Firms that guard depots, campuses and car parks want a machine to take over the night rounds. They need an outdoor wheeled security patrol robot that drives itself along paved paths, warns people by light and voice, and shows a distant guard what it sees in daylight or darkness. Its pan-tilt cameras travel low, and rise to look over parked cars when it stands.

A specialist maker sells it through security dealers, who repair it on site with hand tools. Pedestrians walk close by, so it must stop on contact and trap no fingers.

The maker cuts, bends, welds and machines metal, and assembles electronics. It can call on foundries, moulders, plastics formers, printing bureaus, rubber firms, coaters and cable houses.

| Need | Target or limit |
|---|---|
| Volume | 100 a year |
| Length x width | at most 1,450 x 750 mm |
| Height, cameras lowered | at most 1,550 mm |
| Camera axis, raised | at least 1,400 mm up, after a rise of at least 250 mm |
| Mass | at most 140 kg |
| Speed on the level | at least 1.8 m/s |
| Slope; step | 15 degrees; 50 mm |
| Turning round | within a path 1,600 mm wide |
| Running time | 8 h at a mean 200 W, 48 V system |
| Existing dock | 48 V, 20 A; two contacts 24 mm apart, one above the other, centred 250 mm above the floor on a tongue 150 mm long |
| Camera movement | endless pan; tilt 50 degrees down to 80 up; at least 60 degrees/s |
| Extra load on a camera | 0.5 kg (ice or a lamp) |
| Surroundings | -20 to +40 C, rain and puddle spray |
| Safety | ISO 13850 stops, ISO 13854 gaps, stop functions to PL d |

**Design reasoning**

**1. Turning in a narrow path sets the wheel layout.** A steered front axle with a 760 mm wheelbase and 35 degrees of lock turns on a radius of 760 / tan 35 = 1,085 mm, so its circle is over 2.1 m wide. In a 1,600 mm path it would have to shuttle to and fro. I use four fixed, driven wheels and steer by skidding. Turning about its middle, the robot sweeps 1,414 mm.

The tyres are 400 x 118 mm. At a 50 mm step, a wheel that climbs alone needs a friction of 132 / 150 = 0.88. A 300 mm tyre would need 112 / 100 = 1.12.

**2. The turn on the spot sizes the drives.** Nominal mass is 110 kg, but my sum over the pieces comes nearer 126 kg, or 309 N a wheel. With axles 380 mm and tyres 258 mm from the middle, 380 / 459 = 0.83 of the friction acts along the tyre.

| Case | Torque at each wheel |
|---|---|
| Turn, 126 kg, friction 0.8 | 0.83 x 0.8 x 309 x 0.2 = 41 Nm |
| Turn at the 140 kg limit | 45 Nm |
| 15 degree slope, 140 kg | 1,373 x 0.26 x 0.2 / 4 = 18 Nm |
| Motor and reducer, rated | 1.6 x 30 x 0.92 = 44 Nm |
| Motor and reducer, peak | 3.7 x 30 x 0.92 = 102 Nm |

Each wheel has a 500 W, 48 V servo motor and a 30:1 planetary reducer rated at 55 Nm. At 3,000 rpm this gives 2.1 m/s. A 1.5 Nm spring brake on the motor holds the slope.

Two 6205 bearings keep the wheel's load off the reducer. In the turn the outer one carries about 1.25 kN: 495 N from weight plus 713 N from side force, with 329 N of traction square to them. Two opposed keys drive the 25 mm shaft. Their flanks bear 44,000 / 12.5 / (2 x 20 x 3 x 0.75) = 39 MPa at rated torque, and 89 MPa at 100 Nm.

**3. Traction must not lift the body.** If the drive were fixed to a simple 175 mm swing arm, 100 Nm would push that corner of the body up or down with 100 / 0.175 = 571 N, more than the wheel carries. So each hub turns in the arm's eye. A lever and a tie rod as long as the arm hold it upright and take 100 / 0.1 = 1,000 N to the frame. The coil-over gives 315 N at ride height, or 315 x 112 / 175 = 202 N of sprung load at the wheel, with 25 mm of travel each way.

**4. A low, narrow frame carries the battery.** Two 3 mm aluminium side plates stand 234 mm apart. They reach down to the belly between the axles, and rise over the drives at both ends. Cross bars lie in notches and are welded in. The 20 kg battery rests on the belly plate between the axles. It holds 48 x 40 = 1,920 Wh against the 1,600 Wh needed. At -20 C such cells give about 60%, or 0.6 x 1,920 / 200 = 5.8 h, so the pack needs insulation, a heater fed from the dock and more cells for age; their size and weight, and whether the warmth lasts 8 h away from the dock, are to be worked out. The dock's contacts sit on the rear end plate, 96 mm in from the rear touch edge.

**5. The cameras must rise and stay up without power.** A belt lift would need a brake to hold the column and head. A self-locking screw actuator needs none. It gives 500 N against about 110 N of weight, 5 N of extra load and up to 60 N of wiper drag (estimates), and rises 300 mm in 15 s.

It stands inside a 125 mm square column, which slides in a 150 mm tube on acetal pads. Fully raised, the pads are still 238 mm apart, so their 0.2 mm of play on each side tilts the head by up to about 0.1 degree. The riser sinks into a well with 25 mm at its sides to anything rigid, and a hollow rubber touch edge in that gap stops the descent. A foot that came down to 6 mm above the well's rigid floor would be 25 - 6 = 19 mm short of a finger's room. So column and actuator are that much longer, and the foot stops 25 mm above the floor and 30 mm above the tube's wiper.

**6. The head must hold its aim in the wind.** Spur gears would need holding brakes. I use one-start worms at 60:1, whose 3.3 degree lead locks. A small stepper gives 0.09 x 60 x 0.4 = 2.2 Nm at 70 degrees/s. The extra 0.5 kg at the visor's front edge asks up to 0.5 x 9.81 x 0.109 = 0.53 Nm.

Each worm wheel slips on its hub at 8 Nm, which spares the teeth. A slip ring allows endless pan. A thermal camera and a zoom camera sit on opposite ends of one tilt shaft, so they balance across the pan axis. Both sit about 40 mm ahead of the tilt axis, which adds 0.55 x 9.81 x 0.04 = 0.2 Nm.

On one set screw alone, a camera that is struck could work loose, slide off its shaft and fall on someone. So each camera hub has a second one, whose point stands 2 mm deep in a hole in the shaft. When the worm wheel slips, that point takes at most 8 / 0.009 = 890 N, or 115 MPa in the core of an M4 screw.

**7. Seeing, touching and stopping.** The lidar looks ahead from under a hood. Twelve ultrasonic probes and four fixed cameras cover the near field. Red and blue beacons and two 15 W speakers warn people, and a 4G router sends the guard the pictures; their reach is to be tested. Touch edges run across nose and tail. Without a confirmed clear path, and always astern, speed is held to 0.3 m/s. Stopping then takes an estimated 15 mm of the edges' 26 mm. Their switching travel and squashed height come off that, so it isn't shown to be enough; both are to be measured. In a turn on the spot the safety controller keeps the tyres to 0.3 x 258 / (1,414 / 2) = 0.11 m/s, so that no corner exceeds 0.3 m/s. In every other turn the ends swing out too, so it keeps the speeds of the two sides within 2 x 0.11 = 0.22 m/s of each other. At 2.1 m/s that allows a bend of 2.1 x 516 / 0.22 = 4,900 mm radius; for a tighter one the robot slows down. Either roof button removes torque, drops the brakes and opens the contactor until a key resets it.

**8. Wet below, dry above.** The deck, four wheel-well liners and foam seals keep spray from the electronics. Two fans draw filtered air from the dry bays. Motor cables hang in loose loops under sealed deck connectors, and the head's cable coils round the actuator.

**Making, at 100 a year**
- Frame, deck, arms and liners: laser-cut, sawn or turned aluminium. Holes that must line up are reamed or tapped after welding.
- Bonnet, rear cover, skirts and bumpers: vacuum-formed 3 mm ASA, which asks for open shapes with draft. The deep nose would thin too far, so it is a flat sheet bent hot at two corners.
- Small covers, lamp bodies and pedestal: sintered PA12, filled and painted. Tinted lenses: printed resin.
- Hubs, wheel shafts and neck: turned. Worm blocks and head cheeks: milled.
- Camera housings: sawn from one aluminium extrusion.
- Bought: wheels, gearmotors, dampers, actuator, battery, bearings, worm wheels, sensors, computers and safety controller.

**Assembly and service**
1. Weld and coat the frame. Hang the four bench-built corners.
2. Fit belly plate, liners, deck, battery and electronics.
3. Join actuator, cable and riser in the open, slide them into the mast, and bolt the mast down.
4. Add nose, skirts, bumpers and rear cover, then the mast's covers.
5. Build the head on the column and set both worm meshes.
6. Fit the bonnet and the wheels.

Two screws free the bonnet and bare the fuses and plugs. The battery lifts out once its plug, its four screws under the belly and the navigation computer are off.

**Check against the brief**

| Target | Verdict |
|---|---|
| 100 a year | processes suit it; not costed |
| Length x width | met: 1,295 x 650 mm over touch edges and screw heads, of 1,450 x 750 |
| Height | met: 1,363 mm level, 1,407 mm at the worst tilt, of 1,550 |
| Raised axis; rise | met: 1,598 mm for 1,400; 300 mm for 250 |
| Mass | about 126 kg by estimate, which leaves 140 - 126 = 14 kg for the changes still to be made; to be weighed |
| Speed | missed until the chin scanner is fitted: 0.3 m/s without it; the motors give 2.1 for 1.8 m/s |
| Slope; step | 18 of 44 Nm; 343 x 0.132 = 45 of 102 Nm peak; both to be tested |
| Turning | met for room, 1,414 of 1,600 mm; at 140 kg it runs 3% over rated torque |
| 8 h | met with a new, warm battery, 1,920 Wh for 1,600; missed at -20 C by estimate; cold capacity to be tested |
| Dock | met: contacts at 238 and 262 mm, 96 mm in for a 150 mm tongue |
| Camera movement | met: endless pan, 62 down to 92 up for 50 and 80, 70 degrees/s for 60 |
| Extra 0.5 kg | met: 0.53 + 0.2 of 2.2 Nm |
| Weather | rain, spray and cold to be tested; the electronics' heat at +40 C to be worked out |
| Safety | missed: 25 mm is kept beside the riser and under its foot, but not over the tyres, nor 100 mm under tilted cameras; neither flanks nor tyres sense contact; the stop buttons' white collars must be yellow for ISO 13850; the controller is PL d, the whole chain still to be validated |

Weak spots, all still open:
- With its wheel fully up, each tyre comes within 432 - 425 = 7 mm of the deck, and a front one's shoulder within 260 - 193 - 58 = 9 mm of its arch. A finger needs 25 mm, so the front arches must be cut wider, and the deck raised over the tyres or the wheels' upward travel cut; which of these is to be worked out.
- Tilted cameras pass 71 mm above the lowered mast's band, where a hand needs 100 mm. The lift must come down only with them level (about 120 mm), and the tilt's force on a hand is to be measured.
- The flanks have no touch edge, so in a turn on the spot only ultrasonic probes and cameras guard them. Each needs one that stands proud of the tyres (650 + 2 x 26 = 702 mm still fits); how it passes wheel arches, headlamps and speakers, and what carries it there, is to be worked out.
- On very grippy ground (friction 1.12) the turn takes 57 Nm, above the reducer's 55 Nm rating. The motor's peak goes further still, so the supplier must confirm short overloads.
- No ultrasonic probe looks straight ahead, and the front edge sits 321 mm up. A low object that the lidar misses can meet a tyre first. It may be a child's foot, so an outdoor PL d scanner low in the chin must clear the path before the robot exceeds 0.3 m/s; its fit in the chin's 78 mm depth is to be checked. Low touch edges must shield the tyres at both ends, at a height that still clears step, slope and dock; whether they meet a shin before a tyre meets the toes is to be tested.
- One set screw holds each worm wheel's hub. It may give way before the worm wheel slips if a camera is struck, so it needs a second one with its point in the shaft, as on the camera hubs.
- The rear cover comes off only after head and mast covers. It must be split at the mast, unless the buyer, still to be asked, agrees to this.
- The covers' posts, the nose blocks and the skirt blocks are cemented in a jig, with no locating feature of their own; how closely it must place them is to be worked out.

The model below doesn't have the flank and low touch edges, the scanner, the heated battery and the other changes named above yet. They hold up its release.

design.py (build123d, millimetres) builds the pieces and their assembly, and ends with product, the parts list, where each made piece names the folder of its shop programs. Its other words: bodies: what moves as one, the first standing still; joins: how the copies of a body hold; joints: a tree, each at 0 in the pose drawn; stops: copies that meet at the end of a range; loops: pins that close a linkage; couples: gears, screws, belts and cables; rolls: how it runs on the floor; springs: their two ends; cables: drawn only; order: each copy with the way it comes from, and how far; show: about six seconds of the product at work; along: threaded on before the wire is fixed; bends: pressed aside as the other moves; yearly: how many are made in a year; spec: the ratings, loads, sizes and flows of such a product; drives: what moves each axis; tools: tool points with their payload. Part 1 of 6:

FILE: design.py
"""Four-wheel security patrol robot with a lifting mast and a pan-tilt camera head."""
from functools import cache
from math import asin, atan2, cos, degrees, hypot, pi, radians, sin, sqrt, tan

from build123d import *

# X points forward, Y to the robot's left. Body panels share the robot's origin; mast and head pieces stand on the mast's axis.

# ---- Wheels
AXLE_X, AXLE_Z, TYRE_Y = 380, 200, 258
TYRE_R, TYRE_W, TREAD, TREAD_BLOCKS = 200, 118, 6, 40
BEAD_R, RIM_R, RIM_W = 101.2, 118, 98  # bead seat and flange of an 8 inch rim
TYRE_RIB = (160, 164, 58.3)  # round each sidewall: radius from and to, half width
SPOKES, BOLT_CIRCLE, WHEEL_FACE_Y, WHEEL_PILOT = 5, 100, 274, 56  # wheel fitting 5 x 100

# ---- Body. The covers are drawn from the belt line, a plane that falls toward the nose: u along it, h above it.
WALL, SEAM_GAP, FOAM, BOND = 3, 2, 3, 0.4  # foam tape is squeezed a third in a seam; a hole is BOND wider than the glass that is bonded in it
BELT_Z, RAKE = 544, 5
BELT = Plane.XY.offset(BELT_Z).rotated((0, RAKE, 0))
ROOF_H, CREASE_H, LIP_H, RIM_H, SEAM_U, SIDE_Y = 78, 22, -31, -88, 35, 304
BONNET_ROWS = [(LIP_H - 8, -306, 654.5, SIDE_Y + 1, 120, 0), (-25, -305, 653, SIDE_Y + 0.5, 120, 0), (-22, -304.7, 651.3, SIDE_Y - 0.3, 120.5, 0), (-19, -304.5, 647, 302.5, 122, 0),  # h, rear, front, half width, corner, blend
               (-10, -304, 602, 299, 150, 0), (CREASE_H, -301, 568, 296, 150, 20), (ROOF_H, -270, 490, 250, 115, 25)]
REAR_ROWS = [(RIM_H - 12, -572, 238, 305, 175, 0), (CREASE_H, -566, 232, 297, 170, 20), (ROOF_H, -534, 200, 250, 122, 25)]
NOSE_X, NOSE_R, NOSE_LOW = 648, 120, 347  # the nose is a sheet of its own, flush under the bonnet's lip
LIP_GAP, LAP = 0.3, (-38, -26.5)  # a strip behind that joint, from h to h, lines the lip up and keeps rain out
SEAM_R, BEACON_R = 12, 9
SEAM = [(SEAM_U, 360), (SEAM_U, 293), (-28, 250), (-55, 165), (-106, 135), (-106, 0)]  # between bonnet and rear cover, seen from above
PLINTH_H, PLINTH_FRONT, PLINTH_REAR, PLINTH_Y = 160, -32, -400, 136  # its top face
PLINTH_LEANS = (45, 48, 20)  # front, rear and sides, from upright
BEACON_U, BEACON_Y = (-448, -296, -144), (135, 163)  # rear end, blue to red, front end
LENSLETS, PLINTH_SCREW = (16, (104, 118, 132)), (-242, 118.5)  # pitch, h of each row; u, y
STOP_AT = (-106, 206)  # u, y
ANTENNAS = [(-380, 226), (-468, 190)]  # x, y
FRONT_ARCH, REAR_ARCH, ARCH_RUN_OUT = (390, 168, 260), (-365, 178, 268), 12  # x, z, radius; the rear arch runs out rising at this angle
TAIL_PLANE = Plane.XY.offset(462).rotated((0, 9, 0))  # skirts and rear bumper are drawn from this plane, the bumper's top
SKIRT_Y, SKIRT_IN, SKIRT_END = 322, 305, -430
TAIL_CORNER, TAIL_LOW, TAIL_PROFILE = (-411, 141), -100, [(168, 9), (180, -27), (180, -62), (114, -90), (106, -105)]  # middle of each rear corner; radius, h
SKIRT_FACE = [(-600, 535), (30, 424), (150, 266), (108, 143), (-600, 208)]  # x, z: tail, kink, tip, toe, heel
SKIRT_LEANS = (58, 42, 15, 15)  # bevel of the top, front, toe and bottom edges
MARKER, MARKER_R, MARKER_FRAME = [(-146, 426), (-2, 401), (12, 376), (-130, 403)], 2, 2.5
SKIRT_VENTS, SKIRT_VENT = [(87 + 5 * k, 183 + 13 * k) for k in range(5)], (12, 7, -35)  # x, z; between centres, width, slant
VENT_FRAME, VENT_RECESS = [(70, 171), (96, 168), (120, 237), (102, 253)], 1
SPEAKER_AT, GRILLE_D, SPEAKER_PITCH, SPEAKER_FRAME, SPEAKER_SEAT = (166, 447), 86, 80, 96, 10
GRILLE_SLOTS, GRILLE_PITCH, GRILLE_SLOT, GRILLE_SLANT = 8, 10.5, 5, -45
SIDE_SONARS, CORNER_SONARS, CORNER_SONAR_Z, SONAR_D = [(169, 368), (166, 342)], (52, 63), 376, 18
LAMP_WAY = 40  # the headlamp looks out this far from straight ahead
LAMP = [(128, 437, 441), (197, 367, 443.5), (243, 367, 445), (279, 390, 446.5), (343, 396, 448.5), (382, 446, 450)]  # round the nose from its middle; lower and upper edge
LAMP_SEAT = (-206, 416, 617)  # across, z and out of its board
LAMP_CELLS = [[(143, 433, 435), (200, 373, 437.5), (241, 373, 439), (279, 397, 440.5), (312, 439, 441.5)], [(285, 396, 398), (319, 399, 441.5), (340, 402, 442.5), (370, 441.5, 443.5)]]  # the two openings of its bezel
TAIL_EDGE_H, TAIL_EDGE_Y, TAIL_SONAR, TAIL_BEAM = -45, 210, (40, -47), (-56, 6, 28, 58)  # the sonars' degrees off astern and h; the beam's h, thickness, and width at its ends and its middle
TAIL_WAY = 135
TAIL = [(104, 596), (165, 621), (275, 626), (275, 588), (165, 560)]  # behind the corner
BUMPER_LOW, BUMPER_PROUD, BUMPER_END, FASCIA_Y, FASCIA_TOP = 286, 4, 585, 184, (122, 404)
EDGE_Z, EDGE_Y, EDGE_CABLE_Z = 321, 247, 335  # touch edge
BEAM_T, BEAM_W, BEAM_END = 12, 25, 592  # behind the front bumper
CHIN = [(150, BUMPER_LOW - 0.3), (150, 268), (100, 212), (100, 182)]  # y, z
CHIN_X, CHIN_PLATE, CHIN_SCREWS = 644, [(130, 279), (88, 224)], (80, 243)
CHIN_SCOOP = [(113, 194), (163, 254), (153, 264), (106, 211)]  # the recess in each cheek
LIDAR_X, SEAT_D, SEAT_LOW, SEAT_TOP, LIDAR_LOW, SEAT_FLOOR = 522, 96, 505, 603, 573, 6
SEAT_GROOVE = (591, 593, 1)  # z from and to, depth
COWL_REAR, COWL_H, COWL_TIP = 250, 102, 628
HOOD_Z, HOOD_REAR, HOOD_MOUTH, HOOD_NOSE_R = 668, 368, 462, 58
HOOD_JAMB = [(58, 590), (54, 643), (45, 652)]  # y and z of its mouth's edge
HOOD_SCREWS = [(392, 36), (432, 52)]  # u, y
POST_D, POSTS = 25, {"nose": (452, 176), "bonnet": (68, 226), "waist": (-58, 226), "tail": (-443, 55)}  # x, y
SCREWED_POSTS, STUD_POSTS, STUD_RISE, STUD_HOLE = ("nose", "tail"), ("bonnet", "waist"), 5, 14

# ---- Mast
MAST_X, STROKE = -198, 300
COVER_L, COVER_W, COVER_R, COVER_T, COVER_TOP = 186, 180, 28, 1.5, 1018
COVER_SCREW_Z, SHROUD_SCREW_Z, SHROUD_BOSS, BROW_SCREWS = 1006, (780, 909), 14, (38, 994)
SHROUD_Y, SHROUD_REAR, SHROUD_FRONT, SHROUD_TOP = 115, -112, 31, 964
BAND_L, BAND_W, BAND_R, BAND_LOW, BAND_TOP, BAND_STEP, BAND_RAMP = 222, 244, 45, 1030, 1108, 15, (28, 6)
PORT_Z, PORT_D, MIC_Z, MIC_D, COLLAR_TOP = 1075, 20, 1052, 11, 1127
BAND_POSTS, BAND_POST_D, BAND_FLOOR_T, BAND_TAPE, BAND_PLAY = (81, 104), 10, 3, 2, 1.3  # foam tape on the band, free and fitted
CAP_SKIN, DRIP_LIP, CAP_EDGE_R = 5, (2, 3), 3  # the cap's lip stands so far out round the band, and hangs so far down
COLUMN, TUBE, TUBE_WALL, TUBE_R, COLUMN_LOW, COLUMN_TOP, TUBE_TOP = 125, 150, 3, 5, 500, 1103, 1082
CAP_T, FLANGE, FLANGE_T, RISER, RISER_R, RISER_H = 10, 144, 6, 100, 8, 29
RISER_Z = COLUMN_TOP + CAP_T
FINGER_GAP, WELL_FLOOR, WELL_CABLE = 25, RISER_Z - 25, (50, 1100)
PEDESTAL_Z = RISER_Z + 2 * FLANGE_T + RISER_H

# ---- Head
CONE_D, CONE_FLATS, NECK_D, NECK_Z, FLOOR_Z, FLOOR_T, HEAD_TOP = 146, 124, 108, 1216, 1237, 8, 1363
NECK_FLARE, HEAD_LIPS = (124, 10), [(1330, 1342), (1265, 1253)]  # diameter and height; z of each lip in the middle and at the cheeks
TILT_Z, CHEEK_Y, CHEEK_T, HEAD_FRONT, HEAD_REAR = 1298, 63, 11, 57, -68
CAMERA_Y, CAMERA_L, CAMERA_W, CAMERA_H, CAMERA_R, LID_T = 117, 162, 84, 96, 9, 5
LID_SCREWS, WINDOWS, WINDOW_T, LEDGE, BEZEL = (35, 41), {"zoom": 50, "thermal": 60}, 3, 3, (3, 0.6)  # the bezel's width and depth
VISOR_L, VISOR_T, VISOR_DROP, VISOR_R, VISOR_SCREW_Z = 194, 2, 82, 10, 0

TIE_AT, HEAD_BOARD, HEAD_BOARD_AT, HEAD_BOARD_HOLES = (40, 1339), (92, 34, 1.6), (-15, 1330), (42, 13)  # x, z
TIE_BAR, HEAD_BEVEL, TIE_SCREW_SEAT = 10, 42, 18.5  # the cover's upper screw stands square on its bevel, so far from the tie bar's middle
MODULE, TEETH, BACKLASH, WORM_D, GEAR_FACE, GEAR_RISE = 0.8, 60, 0.04, 14, 8, 20  # both worm drives, 60:1, set to 0.1 degree of play
CLUTCH_SEAT, CLUTCH_BORE, CLUTCH_FLANGE, CLUTCH_END = 28, 30, (46, 4), GEAR_FACE / 2 + 0.2  # a wheel slips on its hub at 8 N m; its flanks bear 210 MPa at 2.2 N m and 400 then
CLUTCH_LAND, CLUTCH_RING_W = (29.98, 2.5), 5  # the land that centres the wheel, beside the ring
STACK_TOP = CLUTCH_END + 1 + 1.5  # over a thrust washer and a spring washer, which takes up 0.4 each way
TILT_RANGE, TILT_STOP, STOP_GROOVE = (-62, 92), (32, 165), (8, 3.5)  # radius and angle of the screw heads that run in a groove of each cheek; its width and depth
WORM_X, WORM_LEAD = (MODULE * TEETH + WORM_D) / 2, pi * MODULE
SPINDLE_LOW, SPINDLE_TOP, NECK_LOW, SPINDLE_SCREWS, NECK_SCREWS, HUB_SCREWS = PEDESTAL_Z + FLANGE_T, 1276, 1189, 42, 84, 33  # the last three are bolt circles
CLIP_GROOVE, BLOCK_FLOOR, SHIM = [FLOOR_Z + FLOOR_T + GEAR_RISE + STACK_TOP + z for z in (-0.1, 1.2)], -10, 0.5
CHEEK_GLAND, CHEEK_LIP, CHEEK_THREADS = 24.3, (20.6, 0.9), 9.5  # squeezes a 20 x 2.5 O-ring 14%; bore and thickness of the lip outside it; depth of the blind holes
GASKET, GASKET_FITTED, HEAD_TAPE, HEAD_GAP, PAN_SEAL = 1, 0.8, 2, 1.3, (45, 55)  # flat rubber and foam tape, free and fitted; lip seal
BLOCK_SCREWS, BLOCK_DOWELS, SENSOR_SCREW, MAGNET_X = [(43.5, 8), (43.5, -8)], [(40, 15), (43.5, -15)], (-31, 0), -19.5
MESH_HOLE, MESH_SCREW_Z, BLOCK_HOLE, NECK_SPIGOT = 4, -15, 4.8, 43.98  # a worm's block swings on its second dowel; a screw against the first sets the centres, 0.25 each way
TILT_SHAFT_Y, CAMERA_SCREWS, VISOR_SCREWS, WIPER_AT = 92, (25, 60), (-50, 50), (24, -33)
WIPER_PARK, WIPER_HUB_D, WIPER_FLAT, WIPER_SCREW_Z = -6, 8, 1, LID_T + 4  # degrees; the arm's set screw bears on a flat this far from the shaft's axis
CAMERA_HUB_L, CAMERA_HUB_SCREW, HUB_GLAND, HUB_REBATE, VENT_AT = 14, 9.5, (1.8, 5), 1.15, (-55, -44)  # the rebate squeezes a 40 x 1.5 O-ring 23%

# ---- Frame
DECK_Z, DECK_T, BELLY_Z, PLATE_Y, PLATE_T, END_T = 432, 3, 158, 117, 3, 6
DECK_TOP, BELLY_TOP = DECK_Z + DECK_T, BELLY_Z + DECK_T
FRAME_FRONT, FRAME_REAR, RAIL_LOW, BAY_X = 560, -500, 290, 262
TOP_BAR, LOW_BAR, TAIL_BAR_L, NOTCH_PLAY, BULKHEAD_X, BULKHEAD_T = (40, 346, 15), (20, 2 * (PLATE_Y + PLATE_T), 12), 286, 0.2, 238, 1.5
LOW_BARS_X, DRAINS = (245, -100, -245), [(205, 0), (-170, 0)]
MAST_BOLTS = (92, (-60, 0, 60))  # fore and aft of the mast's axis, across
TOP_BARS_X, DECK_BAR_X, TAIL_BARS_X = (290, MAST_X + MAST_BOLTS[0], MAST_X - MAST_BOLTS[0]), 520, (-415, -480)
TOP_SCREW_Y, DECK_SCREW_Y, BELLY_SCREW_Y = 100, 45, (-85, 0, 85)
DECK_Y, DECK_REAR, DECK_CORNER = 293, -523, 101  # its tail follows the rear bumper's lip
DECK = [(641, 94), (612, 94), (612, 190), (547, 268), (476, 268), (476, DECK_Y), (222, DECK_Y), (222, 246), (110, 246), (110, DECK_Y), (-440, DECK_Y)]
EAR_ROOT, EAR_HEADING, EAR_RISE, EAR_R = (-444, 220), 26, 28, 4  # over each rear tyre the deck is bent up, and laps the lips of skirt and bumper
EAR_L = (DECK_Y - EAR_ROOT[1]) / sin(radians(EAR_HEADING))
EAR = [(0, 0), (EAR_L, 0), (EAR_L, 15), (34, 88), (0, 26)]  # along the bend, and out from it
NOSE_SEAL_T, DAM, DAM_OUT = 8, (12, 20), 6  # closed-cell foam round the deck; the dam's width and height, and how far it overhangs to press on the bumper's lip
WEEP_L, NOSE_DRAIN = 70, (545, 0)  # a notch in the tail dam and a drain under the lidar's bracket
NOSE_SEAL = [(258, 303), (518, 303), (484, 274.5), (537, 274.5), (556, 270), (571, 263.5), (613.5, 212.5), (618.5, 191), (618.5, 102), (647, 125.5), (647, 0),
             (630, 0), (630, 80), (600, 80), (600, 186), (541, 256), (464, 256), (464, 283), (258, 283)]  # 2 into the nose and the headlamp's back
NOSE_SCREWS, NOSE_BLOCK = [(75, 278), (300, 278), (445, 278), (622, 60)], (30, 35, 12)
RIB_Y, RIB_T, RIB_TOE, RIB_THREAD = 133, 10, 24, 19
SILL_SCREW, SKIRT_BLOCK, STAY, STAY_SCREW_Y = (20, 284), (30, 47, 12), (60, 30, 10), (266, 284)
PANEL_SCREWS = [(-11, DECK_Z - STAY[1] / 2), (-263, DECK_TOP + STAY[1] / 2)]  # x, z of the screws in each skirt's face
LINER_T, LINER_GAP, LINER_SCREW, LINER_SCREW_Y = 1.2, 0.5, 10, (190, 255)  # its screws lie this far from its ends
LINER_Y, LINER_LOW, LINER_HIGH, LINER_BEND = (PLATE_Y + PLATE_T + LINER_GAP, SKIRT_IN - LINER_GAP), BELLY_TOP + LINER_T / 2, DECK_Z - LINER_T / 2, 1.5 * LINER_T
LINERS = {  # x, z and radius of each corner of the sheet's middle; the straight in which it narrows, how far along, and the y that it keeps from there on
    "front": ([(94, LINER_LOW, 0), (117, LINER_LOW, LINER_BEND), (154, 272, LINER_BEND), (232, LINER_HIGH, LINER_BEND), (260, LINER_HIGH, 0)], (1, 110, (LINER_Y[0], SIDE_Y - WALL - LINER_GAP))),
    "rear": ([(-76, LINER_LOW, 0), (-100, LINER_LOW, LINER_BEND), (-100, 357, 265), (-285, LINER_HIGH, LINER_BEND), (-314, LINER_HIGH, 0)], (2, 182, (TOP_BAR[1] / 2 + LINER_GAP, LINER_Y[1])))}
CHIN_BOLT, BUMPER_BOLT, FASCIA_SCREW, ISOLATOR_Z = (45, 250), (80, EDGE_Z), (140, 360), 365  # y, z
END_SONAR, TOW_EYE, KEY_SWITCH = (92, 290), (95, 400), (55, 385)
BATTERY, BATTERY_X, BATTERY_SCREWS, BATTERY_PEGS, HANDLE_X = (264, 220, 240), 50, (110, 85), [(-80, 0), (80, 0)], 45
BATTERY_PLUG, PLUG_X, PLUG_SEAT = (30, 56, 36), 110, 6  # at the pack's front end, in the open part of the hatch
MOTOR_PORT, SIGNAL_PORT, PORT_ELBOW, GLAND_WAYS = (362, 101), (389, 101), (40, 26), [(5, -2), (3, 3)]  # x, y; reach and drop; size and x of each way
POWER_GROMMETS, POWER_GROMMET = [(-440, -12), (-440, 12), (-440, -92)], (14, 8)  # to and from the isolator, and the dock; hole and bore
NOSE_GROMMET, SONAR_GROMMET, TAIL_GROMMET, LEAD_GROMMET = (520, 180), (25, 266), (-447, 92), (20, 3, 8)  # hole, and size and circle of its four ways
FANS, FAN_PITCH, FAN_H, GUARD_T, FILTER_T = (10, 205), 71.5, 25, 2, 6  # they stir the room's air with that of the dry bays between the liners; it comes in by the skirts' vents, and leaves under the rear cover's rim
FAN_Z = DECK_TOP + FILTER_T
BRACKET_SCREWS, BRACKET_HOLE, SEAT_SCREW_Y = (55, 35), 46, 43
LAMP_BOARD, LAMP_HOLES, LAMP_PLUG, LAMP_STANDOFF = (70, 27, 1.6), 55, (0, -6.5), 16
LAMP_CAP, LAMP_OPENING, CAP_SCREWS, CAP_CABLE = (53, 20), (43, 14), [(48.5, 0), (-48.5, 0)], (37, -7)  # half sizes
BEACON_BAR_AT, BEACON_PITCH, BEACON_BLOCK, BEACON_SCREWS = (-281, 107, 120), 122, (92, 50, 12), [(10, 0), (-10, 0)]  # u, y, h of the bar's inner face
POWER_BOARD, POWER_BOARD_AT, POWER_BOARD_HOLES, SPACER_H = (160, 84, 1.6), (338, 208), (75, 37), 5
POWER_PLUGS = {  # middle of each socket on the power board
    **{name: (11 * k - 60.5, 35) for k, name in enumerate(("left tail", "right tail", "beacon 2", "beacon 4", "beacon 1", "beacon 3"))},
    "safety": (7, 35), "sonar 5": (22.5, 35), "sonar 6": (37, 35), "left lamp": (49.5, 35), "right lamp": (60.5, 35), "run": (-46, -8),
    "supply": (-62, -34), "lift": (-46, -35), "head": (-29, -35), "bus": (-14.5, -35), "left fan": (-3, -35), "right fan": (7, -35), **{f"sonar {k + 1}": (19.5 + 14.5 * k, -35) for k in range(4)}}
HEAD_PLUGS = {"tilt motor": (-31, 12.5), "pan motor": (-31, -12.5), "tilt home": (-18, 12.5), "pan home": (-18, -12.5), "thermal": (-9.5, -12.5), "zoom": (1, -12.5), "supply": (30, -12.5)}
UNITS = {  # bought electrics: middle x, y; length, width, height; x and y of the screws in its ears
    "Navigation computer": ((40, 0), (150, 240, 62), (55, 126)), "Contactor": ((306, -228), (56, 56, 66), (34, 0)), "Main fuse": ((318, -180), (80, 36, 34), (46, 0)), "Fuse box": ((396, -213), (44, 100, 40), (0, 56)),
    "Front driver": ((258, 0), (98, 150, 34), (0, 81)), "Rear driver": ((-357, 0), (98, 150, 34), (0, 81)), "Video computer": ((378, 0), (110, 120, 50), (0, 66)),
    "Router": ((150, -185), (130, 70, 36), (71, 0)), "24 V converter": ((496, 111), (160, 98, 38), (86, 0)), "12 V converter": ((496, -111), (160, 98, 38), (86, 0)),
    "Safety controller": ((150, 185), (110, 70, 45), (61, 0)), "Amplifier": ((-170, 225), (80, 50, 26), (46, 0)), "Attitude sensor": ((-170, -225), (50, 40, 20), (31, 0))}
UNIT_EAR = (14, 2)  # square and thickness

# ---- Suspension and wheel drive
# An arm and a link of the same length hold each drive as a parallelogram: the drive doesn't turn as the wheel rises, so traction can't jack the body.
ARM_L, ARM_Y, ARM_T, LUG_Y, LUG_T, SLEEVE, SWING = 175, 176, 12, 122, 8, (122, 188), 8.2  # SWING: degrees each way, 25 mm at the wheel
EYE_D, EYE_BORE, EYE_END, BARREL_D = 80, 70, 240, 64.96  # the hub's barrel turns in two bushes in the arm's eye
LEVER_Y, LEVER_T, LINK_RISE, LINK_BAR_D, BALL_W = 166, 8, 100, 25, 16
LINK_Y, LINK_Z, GEARBOX_FACE = LEVER_Y + LEVER_T, AXLE_Z + LINK_RISE, LEVER_Y - 8
BARREL_GROOVE = (62, EYE_END + 3, EYE_END + 5.65)  # DIN 471: diameter, from, to
PIVOT_X, PIVOT_D, PIVOT_END = AXLE_X - ARM_L, 19.96, 189.8
DAMPER_Y, DAMPER_LOW, DAMPER_TOP_X = (LUG_Y + LUG_T + ARM_Y) / 2, (110, 25), TOP_BARS_X[0]
FORK, FORK_W, FORK_GAP, FORK_BASE, FORK_PIN, FORK_SCREWS = 36, 32, 20.4, 12, 24, 10
DAMPER_TOP_Z = DECK_Z - TOP_BAR[2] - FORK_PIN
SPRING_FROM, SPRING_L, SPRING_FREE, SPRING_D, SPRING_WIRE, SPRING_COILS, DAMPER_D = 32, 95, 114, 45, 5, 6, 30
GEARBOX_CIRCLE, GEARBOX_SPIGOT, HUB_BEARINGS, HUB_END, HUB_FLANGE, HUB_KEYWAY = 92, 55, (188, 227), 250, 16, 15.8
SHAFT_COLLAR, HUB_WINDOWS = 6, (86, 25)  # circle and size of the holes that lighten the hub
HUB_SEAL, WEAR_SLEEVE, MOTOR_PLUG = (40, 52), (39.5, 13), (66, 60, 36)  # the seal runs on a sleeve of this bore and length; y, height and reach of the motor's angled plug
FOOT_T, PAD, PAD_SCREWS, PADS_Z = 8, (60, 40, 9.3), 20, (COLUMN_LOW + 24, TUBE_TOP - 20)  # each mast's pads are faced to suit its tubes, for 0.2 of play
PAD_UNDER_HEAD, PAD_GROOVE = 5, (8, 1.5)
LIFT_LOW = DECK_TOP + FOOT_T + FORK_PIN
LIFT_CLOSED = RISER_Z - FORK_PIN - LIFT_LOW
RISER_SCREWS, HEAD_SCREWS, MAST_CABLE, BUSH_D, MAST_PORT_D = (30, 39), 60, (34, 0), 16, 24
CAP_WINDOW, HAND_HOLE, FORK_PILOT = (48, 31), (62, 24, 66), 6  # half sizes of the actuator's way in; half length, and y from and to, of each hole in the mast's foot
LIFT_TUBE, COIL_R, COIL_LOW, COIL_TURNS, COIL_PITCH = 33, 24, 620, 12, 30  # the head's spiral cable hugs the actuator: it can sway 4.5, and the column's bore is 32 away
HUB_SEAT, HEAD_SEAT, WORM_SEAT = 51.98, 31.98, 15.99  # N7 seats of the 6205, 6804 and 688 bearings
HUB_JOURNAL, HEAD_JOURNAL, WORM_JOURNAL = 25.01, 19.98, 7.98  # k5, ground; the other two slide in, with retaining compound
DOWEL_SEAT, DOWEL_SLIP, PILOT_SEAT, PILOT_SLIP = 2.98, 3.02, 5.98, 6.2  # for 3 m6 pins, and for the fork's 6 m6 pilot
DIAMOND_HEAD = (2.98, 0.8, 4)  # diameter, width of its lands, height


# ======== Ways of building that many pieces share
BASE = (Align.CENTER, Align.CENTER, Align.MIN)
SIDE = Plane(origin=(0, 0, 0), x_dir=(1, 0, 0), z_dir=(0, -1, 0))  # sketches in x and z
CUT, KEEP = Mode.SUBTRACT, Mode.INTERSECT
UP, DOWN, AHEAD, ASTERN, LEFT, RIGHT = (0, 0, 1), (0, 0, -1), (1, 0, 0), (-1, 0, 0), (0, 1, 0), (0, -1, 0)


def facing(at, way, x_dir=None):
    """A place whose z points along way."""
    forward = abs(Vector(way).normalized().X)
    return Location(Plane(origin=at, x_dir=x_dir or (LEFT if forward > 0.99 else AHEAD if forward < 1e-9 else None), z_dir=way))


def both(points):
    """Each point (x, y) and its twin on the right side."""
    return [(x, side * y) for x, y in points for side in (1, -1)]


def corners(x, y):
    return both([(x, y), (-x, y)])


def ring(diameter, count, start=0):
    return [(diameter / 2 * cos(radians(start + 360 * k / count)), diameter / 2 * sin(radians(start + 360 * k / count))) for k in range(count)]


def honeycomb(middle, pitch, radius):
    """Centres on a triangular grid, within a circle."""
    spots = [(pitch * (i + j % 2 / 2), pitch * j * sqrt(3) / 2) for i in range(-6, 7) for j in range(-6, 7)]
    return [(middle[0] + x, middle[1] + y) for x, y in spots if hypot(x, y) < radius]


def across(half):
    """A whole outline from its half (y, z)."""
    return half + [(-y, z) for y, z in reversed(half) if y]


def looking(angle):
    """An upright sketch plane through the origin that faces so many degrees left of ahead."""
    a = radians(angle)
    return Plane(origin=(0, 0, 0), x_dir=(-sin(a), cos(a), 0), z_dir=(cos(a), sin(a), 0))


def plan(plane, rear, front, half, radius):
    with BuildSketch(plane) as outline:
        with Locations(((rear + front) / 2, 0)):
            RectangleRounded(front - rear, 2 * half, radius)
    return outline.sketch


def level(z):
    return Plane.XY.offset(z)


def prism(plane, points, start, end, radius=0, grow=0):
    """An outline, with rounded corners and grown all round, extruded from start to end off its plane."""
    with BuildPart() as body:
        with BuildSketch(plane.offset(start)) as outline:
            Polygon(*points, align=None)
            if radius:
                fillet(outline.vertices(), radius)
            if grow:
                offset(amount=grow, kind=Kind.INTERSECTION)
        extrude(amount=end - start, dir=plane.z_dir)
    return body.part


def block(x0, x1, y0, y1, z0, z1):
    return Solid.make_box(abs(x1 - x0), abs(y1 - y0), abs(z1 - z0), Plane(origin=(min(x0, x1), min(y0, y1), min(z0, z1))))


def rods(points, way, diameter, length):
    """Cylinders that start at the points: added they are bosses, cut they are holes."""
    return [Solid.make_cylinder(diameter / 2, length, Plane(origin=at, z_dir=way)) for at in points]


def at_z(points, z):
    return [(x, y, z) for x, y in points]


def turned(profile):
    """A profile of (radius, z) revolved about z."""
    with BuildPart() as body:
        with BuildSketch(Plane.XZ):
            Polygon(*profile, align=None)
        revolve(axis=Axis.Z)
    return body.part


def sunk(size, depth):
    """A clearance hole from z = 0 down, countersunk for an ISO 10642 screw."""
    clear, mouth = {3: 3.4, 4: 4.5, 6: 6.6}[size] / 2, 1.12 * size
    return turned([(0, 0), (mouth, 0), (clear, clear - mouth), (clear, -depth), (0, -depth)])


def tube(bore, outside, low, high):
    return turned([(bore / 2, low), (outside / 2, low), (outside / 2, high), (bore / 2, high)])


def plate(outline, thickness, holes=(), radius=0):
    """A flat piece on z = 0 with holes, each (diameter, centres)."""
    with BuildPart() as flat:
        with BuildSketch() as blank:
            Polygon(*outline, align=None)
            if radius:
                fillet(blank.vertices(), radius)
            for diameter, centres in holes:
                with Locations(*centres):
                    Circle(diameter / 2, mode=CUT)
        extrude(amount=thickness, dir=UP)
    return flat.part


def oblong(x, y):
    return [(-x, -y), (x, -y), (x, y), (-x, y)]


def faceted(faces, inset=0):
    """The solid behind flat faces, each a point and its outward normal, all moved in by inset."""
    with BuildPart() as body:
        Box(3000, 3000, 3000)
        for point, normal in faces:
            way = Vector(normal).normalized()
            split(bisect_by=Plane(origin=Vector(point) - way * inset, z_dir=way), keep=Keep.BOTTOM)
    return body.part


def leaning(heading, lean):
    """The normal of a wall that faces heading and leans in by so many degrees."""
    return (cos(radians(heading)) * cos(radians(lean)), sin(radians(heading)) * cos(radians(lean)), sin(radians(lean)))


def lying_in(shape, plane):
    return [e for e in shape.edges() if all(abs(plane.to_local_coords(e @ t).Z) < 0.01 for t in (0, 0.5, 1))]


def mirrored(left):
    with BuildPart() as right:
        add(left)
        mirror(about=Plane.XZ, mode=Mode.REPLACE)
    return right.part


def roof_z(x, h=ROOF_H):
    """Height of the roof, or of a plane parallel to it, at x."""
    return BELT_Z + h / cos(radians(RAKE)) - x * tan(radians(RAKE))


def on_belt(points, h):
    return [BELT.from_local_coords((u, y, h)) for u, y in points]


TO_BELT, TO_TAIL = Location(BELT).inverse(), Location(TAIL_PLANE).inverse()


# ======== The skin. Each body is the outside at wall 0, and the room inside at a wall thickness.
def inset_rows(rows, wall):
    """The rows of a cover moved in by wall, square to its faces."""
    moved = []
    for row in rows:
        facets = [(a, b) for a, b in zip(rows, rows[1:]) if row in (a, b)]
        slopes = [[way * (b[i] - a[i]) / (b[0] - a[0]) for a, b in facets] for i, way in ((1, -1), (2, 1), (3, 1))]
        below, above = max(slopes, key=lambda pair: abs(pair[0] - pair[-1])) * (3 - len(facets))
        drop = -wall if row == rows[-1] else 0 if below == above else wall * (hypot(1, below) - hypot(1, above)) / (below - above)
        moves = [sum(s * drop - wall * hypot(1, s) for s in pair) / len(pair) for pair in slopes]
        ease = min(1, 1.15 * wall / hypot(drop, moves[2])) if wall and not row[5] else 1  # where the ledge twists into the flank, the wall would swell
        drop, moves = drop * ease, [move * ease for move in moves]
        moved.append((row[0] + drop, row[1] - moves[0], row[2] + moves[1], row[3] + moves[2], row[4] + sum(moves[1:]) / 2, row[5] and row[5] - wall))
    return moved


def cover_body(rows, wall):
    rows = inset_rows(rows, wall)
    with BuildPart() as body:
        loft([plan(level(h), *sizes) for h, *sizes, _ in rows], ruled=True)
        for h, *_, blend in reversed(rows):
            if blend:
                fillet(lying_in(body.part, level(h)), blend)
    return body.part


def cowl_body(wall=0):
    """The raised spine round the lidar, with the step at its foot."""
    spine = [(BELT.offset(COWL_H).origin, BELT.z_dir), ((505, 0, 608), leaning(0, 39)), ((COWL_REAR + 13, 0, 623), leaning(180, 25)), ((0, 0, 440), DOWN), ((COWL_TIP - 8, 0, 0), AHEAD)]
    step = [((592, 0, 494), leaning(0, 75)), ((COWL_TIP, 0, 484), leaning(0, 20)), ((560, 0, 0), ASTERN), ((0, 0, 440), DOWN)]
    for side in (1, -1):
        spine += [((COWL_REAR, side * 149, 600), leaning(side * 90, 25)), ((505, side * 101, 608), (0.6, side * 0.55, 0.55)), ((478, side * 150, 590), leaning(side * 81, 4))]
        step += [((COWL_TIP, side * 85, 484), leaning(side * 90, 38))]
    bodies = [faceted(faces, wall) for faces in (spine, step)]
    return [body.fillet(6 - wall, [e for e in body.edges() if e.center().Z > 450]).moved(TO_BELT) & block(0, 700, -200, 200, LIP_H - 6, 200) for body in bodies]


@cache
def plinth_body(wall=0):
    """The plinth round the mast, drawn from the belt line."""
    front, rear, sides = PLINTH_LEANS
    walls = [((PLINTH_FRONT, 0, PLINTH_H), leaning(0, front)), ((PLINTH_REAR, 0, PLINTH_H), leaning(180, rear))]
    walls += [((0, s * PLINTH_Y, PLINTH_H), leaning(s * 90, sides)) for s in (1, -1)]
    with BuildPart() as body:
        add(faceted(walls + [((0, 0, PLINTH_H), UP), ((0, 0, 0), DOWN)], wall))
        fillet([e for e in body.edges() if abs((e % 0).Z) > 0.1], 50 - wall)
        fillet(lying_in(body.part, level(PLINTH_H - wall)), 20 - wall)
        split(bisect_by=level(ROOF_H - 8), keep=Keep.TOP)
        extrude(plan(level(ROOF_H - 8), PLINTH_REAR - 108, PLINTH_FRONT + 98, PLINTH_Y + 46, 50), amount=8 - wall)
        fillet(body.faces().filter_by(Plane.XY).sort_by(Axis.Z)[1].inner_wires()[0].edges(), 6 + wall)
    return body.part


@cache
def bonnet_body(wall=0):
    cover, (spine, step) = cover_body(BONNET_ROWS, wall), cowl_body(wall)
    body = cover.fuse(spine)
    foot = [e for e in body.edges() if all(Vertex(e @ t).distance_to(part.shell()) < 0.01 for t in (0.3, 0.7) for part in (cover, spine))]
    return body.fillet(4 + wall, foot).fuse(step, plinth_body(wall) & block(-200, 200, -250, 250, 0, 300))


@cache
def rear_body(wall=0):
    return cover_body(REAR_ROWS, wall).fuse(plinth_body(wall))


def beside_seam(way, low, high, grow=0):
    """All that lies ahead of the rear cover's front edge (way 1) or behind it (-1)."""
    half = [(way * 700, SEAM[0][1])] + SEAM[:-1]
    return prism(Plane.XY, half + [(u, -y) for u, y in reversed(half)], low, high, SEAM_R, grow)


MAST_U = (TO_BELT * Pos(MAST_X, 0, roof_z(MAST_X, PLINTH_H))).position.X
MAST_HOLE = (MAST_U - 84, MAST_U + 84, 81, 10)  # rear, front, half width, corner; under the mast cover's foot
LIDAR_HOLE = ((TO_BELT * Pos(LIDAR_X, 0, 566)).position.X, SEAT_D + 10)  # u, diameter
ANTENNA_U = [((TO_BELT * Pos(x, y, roof_z(x))).position.X, y) for x, y in ANTENNAS]
BEACON_WINDOW = [(BEACON_U[0], BEACON_Y[0]), (BEACON_U[2], BEACON_Y[0]), (BEACON_U[2], BEACON_Y[1]), (BEACON_U[0], BEACON_Y[1])]
TAIL_LED = Vector(-396.5, 128.5, 8) + Vector(leaning(TAIL_WAY, 0)) * 169.4  # on the rear corner, from the belt line


def flipped(point, side):
    x, y, z = point
    return Vector(x, side * y, z)


def make_bonnet():
    with BuildPart() as bonnet:
        add(bonnet_body())
        add(bonnet_body(WALL), mode=CUT)
        add(beside_seam(1, LIP_H, 250, -SEAM_GAP), mode=KEEP)
        add(rods([(LIDAR_HOLE[0], 0, 0)], UP, LIDAR_HOLE[1], 200), mode=CUT)
        add(rods(at_z(both(HOOD_SCREWS), 0), UP, 4.8, 200), mode=CUT)
    return bonnet.part


def make_rear_cover():
    with BuildPart() as cover:
        add(rear_body())
        add(rear_body(WALL), mode=CUT)
        add(beside_seam(-1, RIM_H, 250), mode=KEEP)
        extrude(plan(level(ROOF_H), *MAST_HOLE), amount=150, mode=CUT)
        for side in (1, -1):
            add(prism(Plane.XY, [(u, side * y) for u, y in BEACON_WINDOW], ROOF_H, 250, BEACON_R), mode=CUT)
        add(rods(at_z(both([STOP_AT]), ROOF_H - 10), UP, 22.3, 20), mode=CUT)  # 22 mm panel hole
        add(rods(at_z(both(ANTENNA_U), ROOF_H - 10), UP, 22.3, 20), mode=CUT)
        add(rods(at_z(both([PLINTH_SCREW]), PLINTH_H), DOWN, 3.4, WALL), mode=CUT)
        for side in (1, -1):
            way = flipped(leaning(TAIL_WAY, 0), side)
            add(rods([flipped(TAIL_LED, side) - way * 10], way, 12.1, 20), mode=CUT)
    return cover.part


def make_seam_seal():
    """Foam tape on the rear cover's front edge, over the roof and down both shoulders."""
    with BuildPart() as tape:
        add(rear_body())
        add(rear_body(2 * WALL), mode=CUT)
        add(beside_seam(-1, CREASE_H, 250, FOAM) - beside_seam(-1, 0, 260), mode=KEEP)
    return tape.part


@cache
def beacon_lens(colour):
    """A tinted piece of the plinth's shoulder with rows of lenslets. It goes in from below, up to its flange."""
    ends = (-500, BEACON_U[1] - 0.2) if colour == "blue" else (BEACON_U[1] + 0.2, 0)
    (pitch, rows), lean = LENSLETS, PLINTH_LEANS[2]
    columns = [BEACON_U[1] + pitch * k for k in (range(-5, 0) if colour == "blue" else range(1, 9))]
    with BuildPart() as lens:
        add(plinth_body())
        add(plinth_body(WALL + 2), mode=CUT)
        add(prism(Plane.XY, BEACON_WINDOW, ROOF_H + 0.5, 250, BEACON_R, -0.2) + (prism(Plane.XY, BEACON_WINDOW, ROOF_H + 12, 250, BEACON_R, 4) & plinth_body(WALL + 0.05)), mode=KEEP)
        add(block(*ends, 0, 200, ROOF_H, 200), mode=KEEP)
        with Locations(*[facing((u, PLINTH_Y + (PLINTH_H - h) * tan(radians(lean)), h), leaning(90, lean)) for u in columns for h in rows]):
            Cone(6, 2.5, 1.6)
    return lens.part


LAMP_STANDOFFS = [(s * LAMP_HOLES / 2, 0) for s in (1, -1)]


def make_beacon_bar():
    """Carries the red and the blue lamp board of one side."""
    standoffs = [(s * BEACON_PITCH / 2 + x, y) for s in (1, -1) for x, y in LAMP_STANDOFFS]
    return plate(oblong((BEACON_PITCH + LAMP_HOLES) / 2 + 8, 10), DECK_T, [(4.2, standoffs), (4.5, BEACON_SCREWS)], 3)


def make_beacon_block():
    """Cemented under the plinth's top by its end, at -y, where the plinth's screw draws it into place."""
    width, length, height = BEACON_BLOCK
    reach, screw = PLINTH_H - WALL - BEACON_BAR_AT[2], PLINTH_SCREW[0] - BEACON_BAR_AT[0]
    with BuildPart() as holder:
        add(plate([(-width / 2, -reach), (width / 2, -reach), (width / 2, length - reach), (-width / 2, length - reach)], height, [(3.4, BEACON_SCREWS)]))
        add(rods([(s * screw, -reach, PLINTH_SCREW[1] - BEACON_BAR_AT[1] - DECK_T) for s in (1, -1)], LEFT, 3, 14), mode=CUT)
        add([block(s * 20, s * width, -14, length, 0, height) for s in (1, -1)], mode=CUT)  # clears the boards' standoffs
    return holder.part


def make_beacon_divider():
    """Keeps the red light from the blue lens."""
    back = BEACON_BAR_AT[1] + DECK_T + BEACON_BLOCK[2]
    return plate([(back, 90), (154, 90), (135, 143), (130, 150), (back, 152)], WALL)


def make_left_red_beacon():
    return beacon_lens("red")


def make_left_blue_beacon():
    return beacon_lens("blue")


@cache
def make_left_tail_lens():
    with BuildPart() as lens:
        add(cover_body(REAR_ROWS, -WALL))
        add(rear_body(), mode=CUT)
        add(prism(looking(TAIL_WAY), TAIL, 400, 620, 3).moved(TO_BELT), mode=KEEP)
    return lens.part


def make_stop_guard():
    """The white collar round a stop button."""
    return turned([(17, 0), (29, 0), (24, 17), (22, 19), (17, 19)])


def make_antenna_pod():
    """An upright seat on the sloping roof, with a spigot through it."""
    with BuildPart() as pod:
        add(turned([(6.2, -5), (18, -5), (13, 9), (6.2, 9)]))
        split(bisect_by=Plane.XY.rotated((0, RAKE, 0)), keep=Keep.TOP)
        add(turned([(6.2, -6), (10.6, -6), (10.6, 4), (6.2, 4)]))
    return pod.part


def post_foot(name):
    return DECK_TOP + STUD_RISE * (name in STUD_POSTS)


def post_top(name):
    """The length of a post, and the slope of the cover over it: the roof, or the back of the plinth."""
    x, lean = POSTS[name][0], PLINTH_LEANS[1]
    if name != "tail":
        return roof_z(x, ROOF_H - WALL) - post_foot(name), RAKE
    edge, slope = BELT.from_local_coords(Vector(PLINTH_REAR, 0, PLINTH_H) - Vector(leaning(180, lean)) * WALL), lean + RAKE - 90
    return edge.Z - (x - edge.X) * tan(radians(slope)) - post_foot(name), slope


def post(name):
    """A rod with a brass insert in its foot. It is cemented under its cover while it stands on a jig with the deck's holes."""
    length, slope = post_top(name)
    with BuildPart() as rod:
        Cylinder(POST_D / 2, length + POST_D, align=BASE)
        split(bisect_by=level(length).rotated((0, slope, 0)), keep=Keep.BOTTOM)
        add(rods([(0, 0, 0)], UP, 7, 20), mode=CUT)
    return rod.part


def make_nose_post():
    return post("nose")


def make_bonnet_post():
    return post("bonnet")


def make_waist_post():
    return post("waist")


def make_tail_post():
    return post("tail")


def nose_plan(wall=0):
    return plan(level(200), -200, NOSE_X - wall, SIDE_Y - wall, NOSE_R - wall)


def nose_body(wall=0):
    with BuildPart() as body:
        extrude(nose_plan(wall), amount=400)
    return body.part


NOSE_FLAT, NOSE_MID = SIDE_Y - NOSE_R, NOSE_R - WALL / 2  # half the flat front; radius of the wall's middle
NOSE_BEND = (NOSE_FLAT, NOSE_FLAT + NOSE_MID * pi / 2)


def round_nose(s):
    """The middle of the nose's wall at the distance s round it, and the way it faces."""
    out = Vector(leaning(degrees((min(max(s, NOSE_BEND[0]), NOSE_BEND[1]) - NOSE_FLAT) / NOSE_MID), 0))
    return Vector(NOSE_X - NOSE_R - max(s - NOSE_BEND[1], 0), min(s, NOSE_FLAT)) + out * NOSE_MID, out


def nose_distance(x):
    """How far round the nose the wall has come back to x."""
    ahead = x - NOSE_X + NOSE_R
    return NOSE_BEND[1] - (NOSE_MID * asin(ahead / NOSE_MID) if ahead > 0 else ahead)


def nose_window(stations):
    """A cutter that stands square to the wall, through stations of (s, lower edge, upper edge)."""
    sections = []
    for a, b in zip(stations, stations[1:] + [None]):
        count = int((b[0] - a[0]) / 25) + 1 if b else 1
        for k in range(count):
            s, low, high = (p + (q - p) * k / count for p, q in zip(a, b or a))
            at, out = round_nose(s)
            sections.append(Face(Wire.make_polygon([at + out * r + (0, 0, z) for r, z in ((-6, low), (6, low), (6, high), (-6, high))])))
    with BuildPart() as window:
        loft(sections, ruled=True)
    return window.part


def arch_z(x):
    return FRONT_ARCH[1] + sqrt(FRONT_ARCH[2] ** 2 - (x - FRONT_ARCH[0]) ** 2)


def corner_sonars():
    """Where the two probes stand on the nose's corner, and the way each looks."""
    centre = Vector(NOSE_X - NOSE_R, NOSE_FLAT, CORNER_SONAR_Z)
    return [(centre + Vector(leaning(a, 0)) * NOSE_R, leaning(a, 0)) for a in CORNER_SONARS]


def grille(middle, slant):
    """The speaker's slots: the centre and the overall length of each."""
    rows = [(k - (GRILLE_SLOTS - 1) / 2) * GRILLE_PITCH for k in range(GRILLE_SLOTS)]
    return [((middle[0] - row * sin(radians(slant)), middle[1] + row * cos(radians(slant))), sqrt((GRILLE_D - GRILLE_SLOT) ** 2 - 4 * row ** 2) + GRILLE_SLOT) for row in rows]


SONAR_HOLE, SPEAKER_Y = SONAR_D + BOND, SIDE_Y - WALL - SPEAKER_SEAT
ARCH_TOE = FRONT_ARCH[0] + sqrt(FRONT_ARCH[2] ** 2 - (NOSE_LOW - FRONT_ARCH[1]) ** 2)
ARCH_ON_CORNER = [(nose_distance(x), 300, arch_z(x)) for x in (ARCH_TOE + (NOSE_X - NOSE_R - ARCH_TOE) * k / 6 for k in range(7))]
NOSE_TOP = LIP_H - LIP_GAP
NOSE_REAR = [(at.X, at.Z) for at in (BELT.from_local_coords((SEAM_U + SEAM_GAP, 0, h)) for h in (NOSE_TOP, RIM_H - 12))] + [(140, 275)]  # its rear edge, partly under the skirt


def make_nose():
    """Both fenders and the front, bent from one sheet."""
    x, z, radius = FRONT_ARCH
    with BuildPart() as nose:
        add(nose_body())
        add(nose_body(WALL), mode=CUT)
        add(prism(SIDE, NOSE_REAR + [(x, NOSE_REAR[-1][1]), (x, NOSE_LOW), (700, NOSE_LOW), (700, roof_z(700, NOSE_TOP))], -400, 0), mode=KEEP)
        add([rods([(x, 0, z)], LEFT, 2 * radius, 400)[0] & block(0, NOSE_X - NOSE_R, 0, 400, 0, 600), nose_window(ARCH_ON_CORNER), nose_window(LAMP)], mode=CUT)
        with BuildSketch(SIDE.offset(-SIDE_Y)):
            for centre, length in grille(SPEAKER_AT, GRILLE_SLANT):
                with Locations(centre):
                    SlotOverall(length, GRILLE_SLOT, rotation=GRILLE_SLANT)
        extrude(amount=WALL, mode=CUT)
        add(rods([(x, SIDE_Y, z) for x, z in SIDE_SONARS], RIGHT, SONAR_HOLE, WALL), mode=CUT)
        add([rods([at], -Vector(way), SONAR_HOLE, 6)[0] for at, way in corner_sonars()] + rods([(NOSE_X, *FASCIA_SCREW)], ASTERN, 4.8, WALL), mode=CUT)
        mirror(about=Plane.XZ)
    return nose.part


SPEAKER_U, _, SPEAKER_H = (TO_BELT * Pos(SPEAKER_AT[0], 0, SPEAKER_AT[1])).position
SEAT_ROOM = SPEAKER_FRAME / 2 + 0.5
STRIP_REAR = [(at.X, at.Z) for at in (BELT.from_local_coords((u, 0, h)) for u, h in [
    (SEAM_U + 2 * SEAM_GAP, LAP[1]), (SEAM_U + 2 * SEAM_GAP, LAP[0]), (SPEAKER_U - SEAT_ROOM, LAP[0]), (SPEAKER_U - SEAT_ROOM, SPEAKER_H + SEAT_ROOM),
    (SPEAKER_U + SEAT_ROOM, SPEAKER_H + SEAT_ROOM), (SPEAKER_U + SEAT_ROOM, LAP[0])])]  # its rear end, notched over the speaker


def make_nose_strip():
    """Cemented inside the nose's top edge."""
    with BuildPart() as strip:
        add(nose_body(WALL))
        add(nose_body(2 * WALL), mode=CUT)
        add(prism(SIDE, STRIP_REAR + [(700, roof_z(700, h)) for h in LAP], -400, 400), mode=KEEP)
    return strip.part


def make_nose_block():
    """Cemented to the nose by its end; the origin is its screw."""
    width, length, height = NOSE_BLOCK
    reach = SIDE_Y - WALL - NOSE_SCREWS[0][1]
    return plate([(-width / 2, reach - length), (width / 2, reach - length), (width / 2, reach), (-width / 2, reach)], height, [(5.5, [(0, 0)])])


def make_speaker_seat():
    return plate(oblong(SPEAKER_FRAME / 2, SPEAKER_FRAME / 2), SPEAKER_SEAT, [(GRILLE_D + 2, [(0, 0)]), (2.8, corners(SPEAKER_PITCH / 2, SPEAKER_PITCH / 2))], 8)


LENS = [(s + BOND * ((k == 0) - (k == len(LAMP) - 1)), low + 2 * BOND, high - BOND) for k, (s, low, high) in enumerate(LAMP)]


@cache
def make_left_headlamp_lens():
    with BuildPart() as lens:
        add(nose_body())
        add(nose_body(WALL), mode=CUT)
        add(nose_window(LENS), mode=KEEP)
    return lens.part


LAMP_PLACE = Location(looking(LAMP_WAY)) * Pos(*LAMP_SEAT)


def lamp_prism(grow, stations=LAMP):
    """The headlamp's outline, along the way it shines."""
    outline = [(round_nose(s)[0].dot(looking(LAMP_WAY).x_dir), z) for s, z in [(s, low) for s, low, _ in stations] + [(s, high) for s, _, high in (stations[-1], stations[0])]]
    return prism(looking(LAMP_WAY), outline, 540, 700, 0, grow)


CAP_FACE = DECK_T + GASKET_FITTED - LAMP_STANDOFF  # the reflector's flat back, from the lamp board

@cache
def make_left_reflector():
    """A bucket whose bezel carries the lens. The lamp board goes in from behind, on a cap."""
    seat, (half, high) = Plane(LAMP_PLACE), LAMP_CAP
    with BuildPart() as bucket:
        add(nose_body(WALL))
        add(lamp_prism(2.5), mode=KEEP)
        add([(lamp_prism(-1.5) & nose_body(2 * WALL)) - nose_body(29)] + [lamp_prism(0, cell) - nose_body(3 * WALL) for cell in LAMP_CELLS], mode=CUT)
        add(prism(seat, oblong(half + 4.5, high + 4.5), -40, -1, 6))
        add(nose_body(31.5), mode=CUT)
        add(prism(seat, oblong(half + 4.5, high + 4.5), CAP_FACE, -1, 6))
        add(prism(seat, oblong(half + 2, high + 2), -60, CAP_FACE, 4), mode=CUT)
        add(prism(seat, oblong(*LAMP_OPENING), CAP_FACE, 10, 2), mode=CUT)
        add(rods([seat.from_local_coords((x, y, CAP_FACE)) for x, y in CAP_SCREWS], seat.z_dir, 2.3, 10.2), mode=CUT)
    return bucket.part


def make_lamp_cap():
    """Closes a headlamp, and carries its board on two standoffs."""
    return plate(oblong(*LAMP_CAP), DECK_T, [(4.2, LAMP_STANDOFFS), (3.4, CAP_SCREWS), (8, [CAP_CABLE])], 4)


def make_lamp_gasket():
    with BuildPart() as gasket:
        add(plate(oblong(*LAMP_CAP), GASKET, [(3.4, CAP_SCREWS)], 4))
        add(plate(oblong(*LAMP_OPENING), GASKET, radius=2), mode=CUT)
    return gasket.part


@cache
def skirt_body(wall=0):
    """The left skirt as a pan, open toward the robot."""
    faces = [((0, SKIRT_Y, 0), LEFT), ((0, SKIRT_IN - 6 - wall, 0), RIGHT), ((SKIRT_END - 40, SKIRT_Y, 0), (-1, 0.3, 0))]
    for (x0, z0), (x1, z1), lean in zip(SKIRT_FACE, SKIRT_FACE[1:], SKIRT_LEANS):
        out = Vector(z0 - z1, 0, x1 - x0).normalized()
        faces.append(((x0, SKIRT_Y, z0), out * cos(radians(lean)) + Vector(LEFT) * sin(radians(lean))))
    x, z, radius = REAR_ARCH
    lean = SKIRT_LEANS[-1]
    with BuildPart() as body:
        add(faceted(faces, wall))
        with BuildSketch(SIDE.offset(-SKIRT_Y)):
            with BuildLine():
                arc = CenterArc((x, z), radius + wall / cos(radians(lean)), -20, 110 - ARCH_RUN_OUT)
                run_out = PolarLine(arc @ 1, 300, 180 - ARCH_RUN_OUT)
                Polyline(run_out @ 1, ((run_out @ 1).X, (arc @ 0).Y), arc @ 0)
            make_face()
        extrude(amount=40, taper=lean, mode=CUT)
        fillet([e for e in body.edges() if e.center().Y > SKIRT_IN - 4 and e.center().X > SKIRT_END - 30], 6 - wall)
    return body.part.moved(TO_TAIL)


def skirt_recesses():
    """Round the vents, and round the side marker."""
    return [prism(SIDE, outline, -SKIRT_Y, VENT_RECESS - SKIRT_Y, radius, grow) for outline, radius, grow in ((VENT_FRAME, 3.5, 0), (MARKER, MARKER_R, MARKER_FRAME))]


@cache
def make_left_skirt():
    with BuildPart() as skirt:
        add(skirt_body())
        add(skirt_body(WALL), mode=CUT)
        add(block(SKIRT_END, 300, SKIRT_IN, 400, -400, 100), mode=KEEP)
        with BuildSketch(Plane(TO_TAIL * Location(SIDE.offset(-SKIRT_Y)))):
            with Locations(*SKIRT_VENTS):
                SlotCenterToCenter(*SKIRT_VENT[:2], rotation=SKIRT_VENT[2])
        extrude(amount=WALL + 1, mode=CUT)
        add([cut.moved(TO_TAIL) for cut in skirt_recesses() + rods([(x, SKIRT_Y, z) for x, z in PANEL_SCREWS], RIGHT, 4, WALL)], mode=CUT)
    return skirt.part


def make_side_marker():
    return prism(Plane.XY, MARKER, 0, 2, MARKER_R)


def end_body(profile, half, wall):
    """A profile (radius, z) along a straight end and round its two corners; x = 0 runs through the corners' middles."""
    (_, top), (_, low) = profile[0], profile[-1]
    with BuildSketch(Plane.XZ) as section:
        Polygon(*profile, (-10, low - 14), (-10, top + 14), align=None)
        fillet([v for v in section.vertices() if v.X > 0], 8)
        offset(amount=-wall)
        Rectangle(600, 2000, align=(Align.MIN, Align.CENTER), mode=KEEP)
    with BuildPart() as corner:
        revolve(section.sketch, axis=Axis.Z, revolution_arc=90)
    with BuildPart() as body:
        extrude(section.sketch, amount=half, dir=LEFT)
        add(corner.part.moved(Pos(0, half, 0)))
        mirror(about=Plane.XZ)
    return body.part


def rear_bumper_body(wall=0):
    """The dark band round the tail, which tucks in underneath; x points astern."""
    return end_body(TAIL_PROFILE, TAIL_CORNER[1], wall)


def front_bumper_body(wall=0):
    return end_body([(NOSE_R, NOSE_LOW + 14), (NOSE_R, BUMPER_LOW + 13), (NOSE_R - 23, BUMPER_LOW - 10)], NOSE_FLAT, wall)


REAR_BUMPER_AT, FRONT_BUMPER_AT = Location(TAIL_PLANE) * Pos(TAIL_CORNER[0], 0, 0) * Rot(0, 0, 180), Pos(NOSE_X + BUMPER_PROUD - NOSE_R, 0, 0)
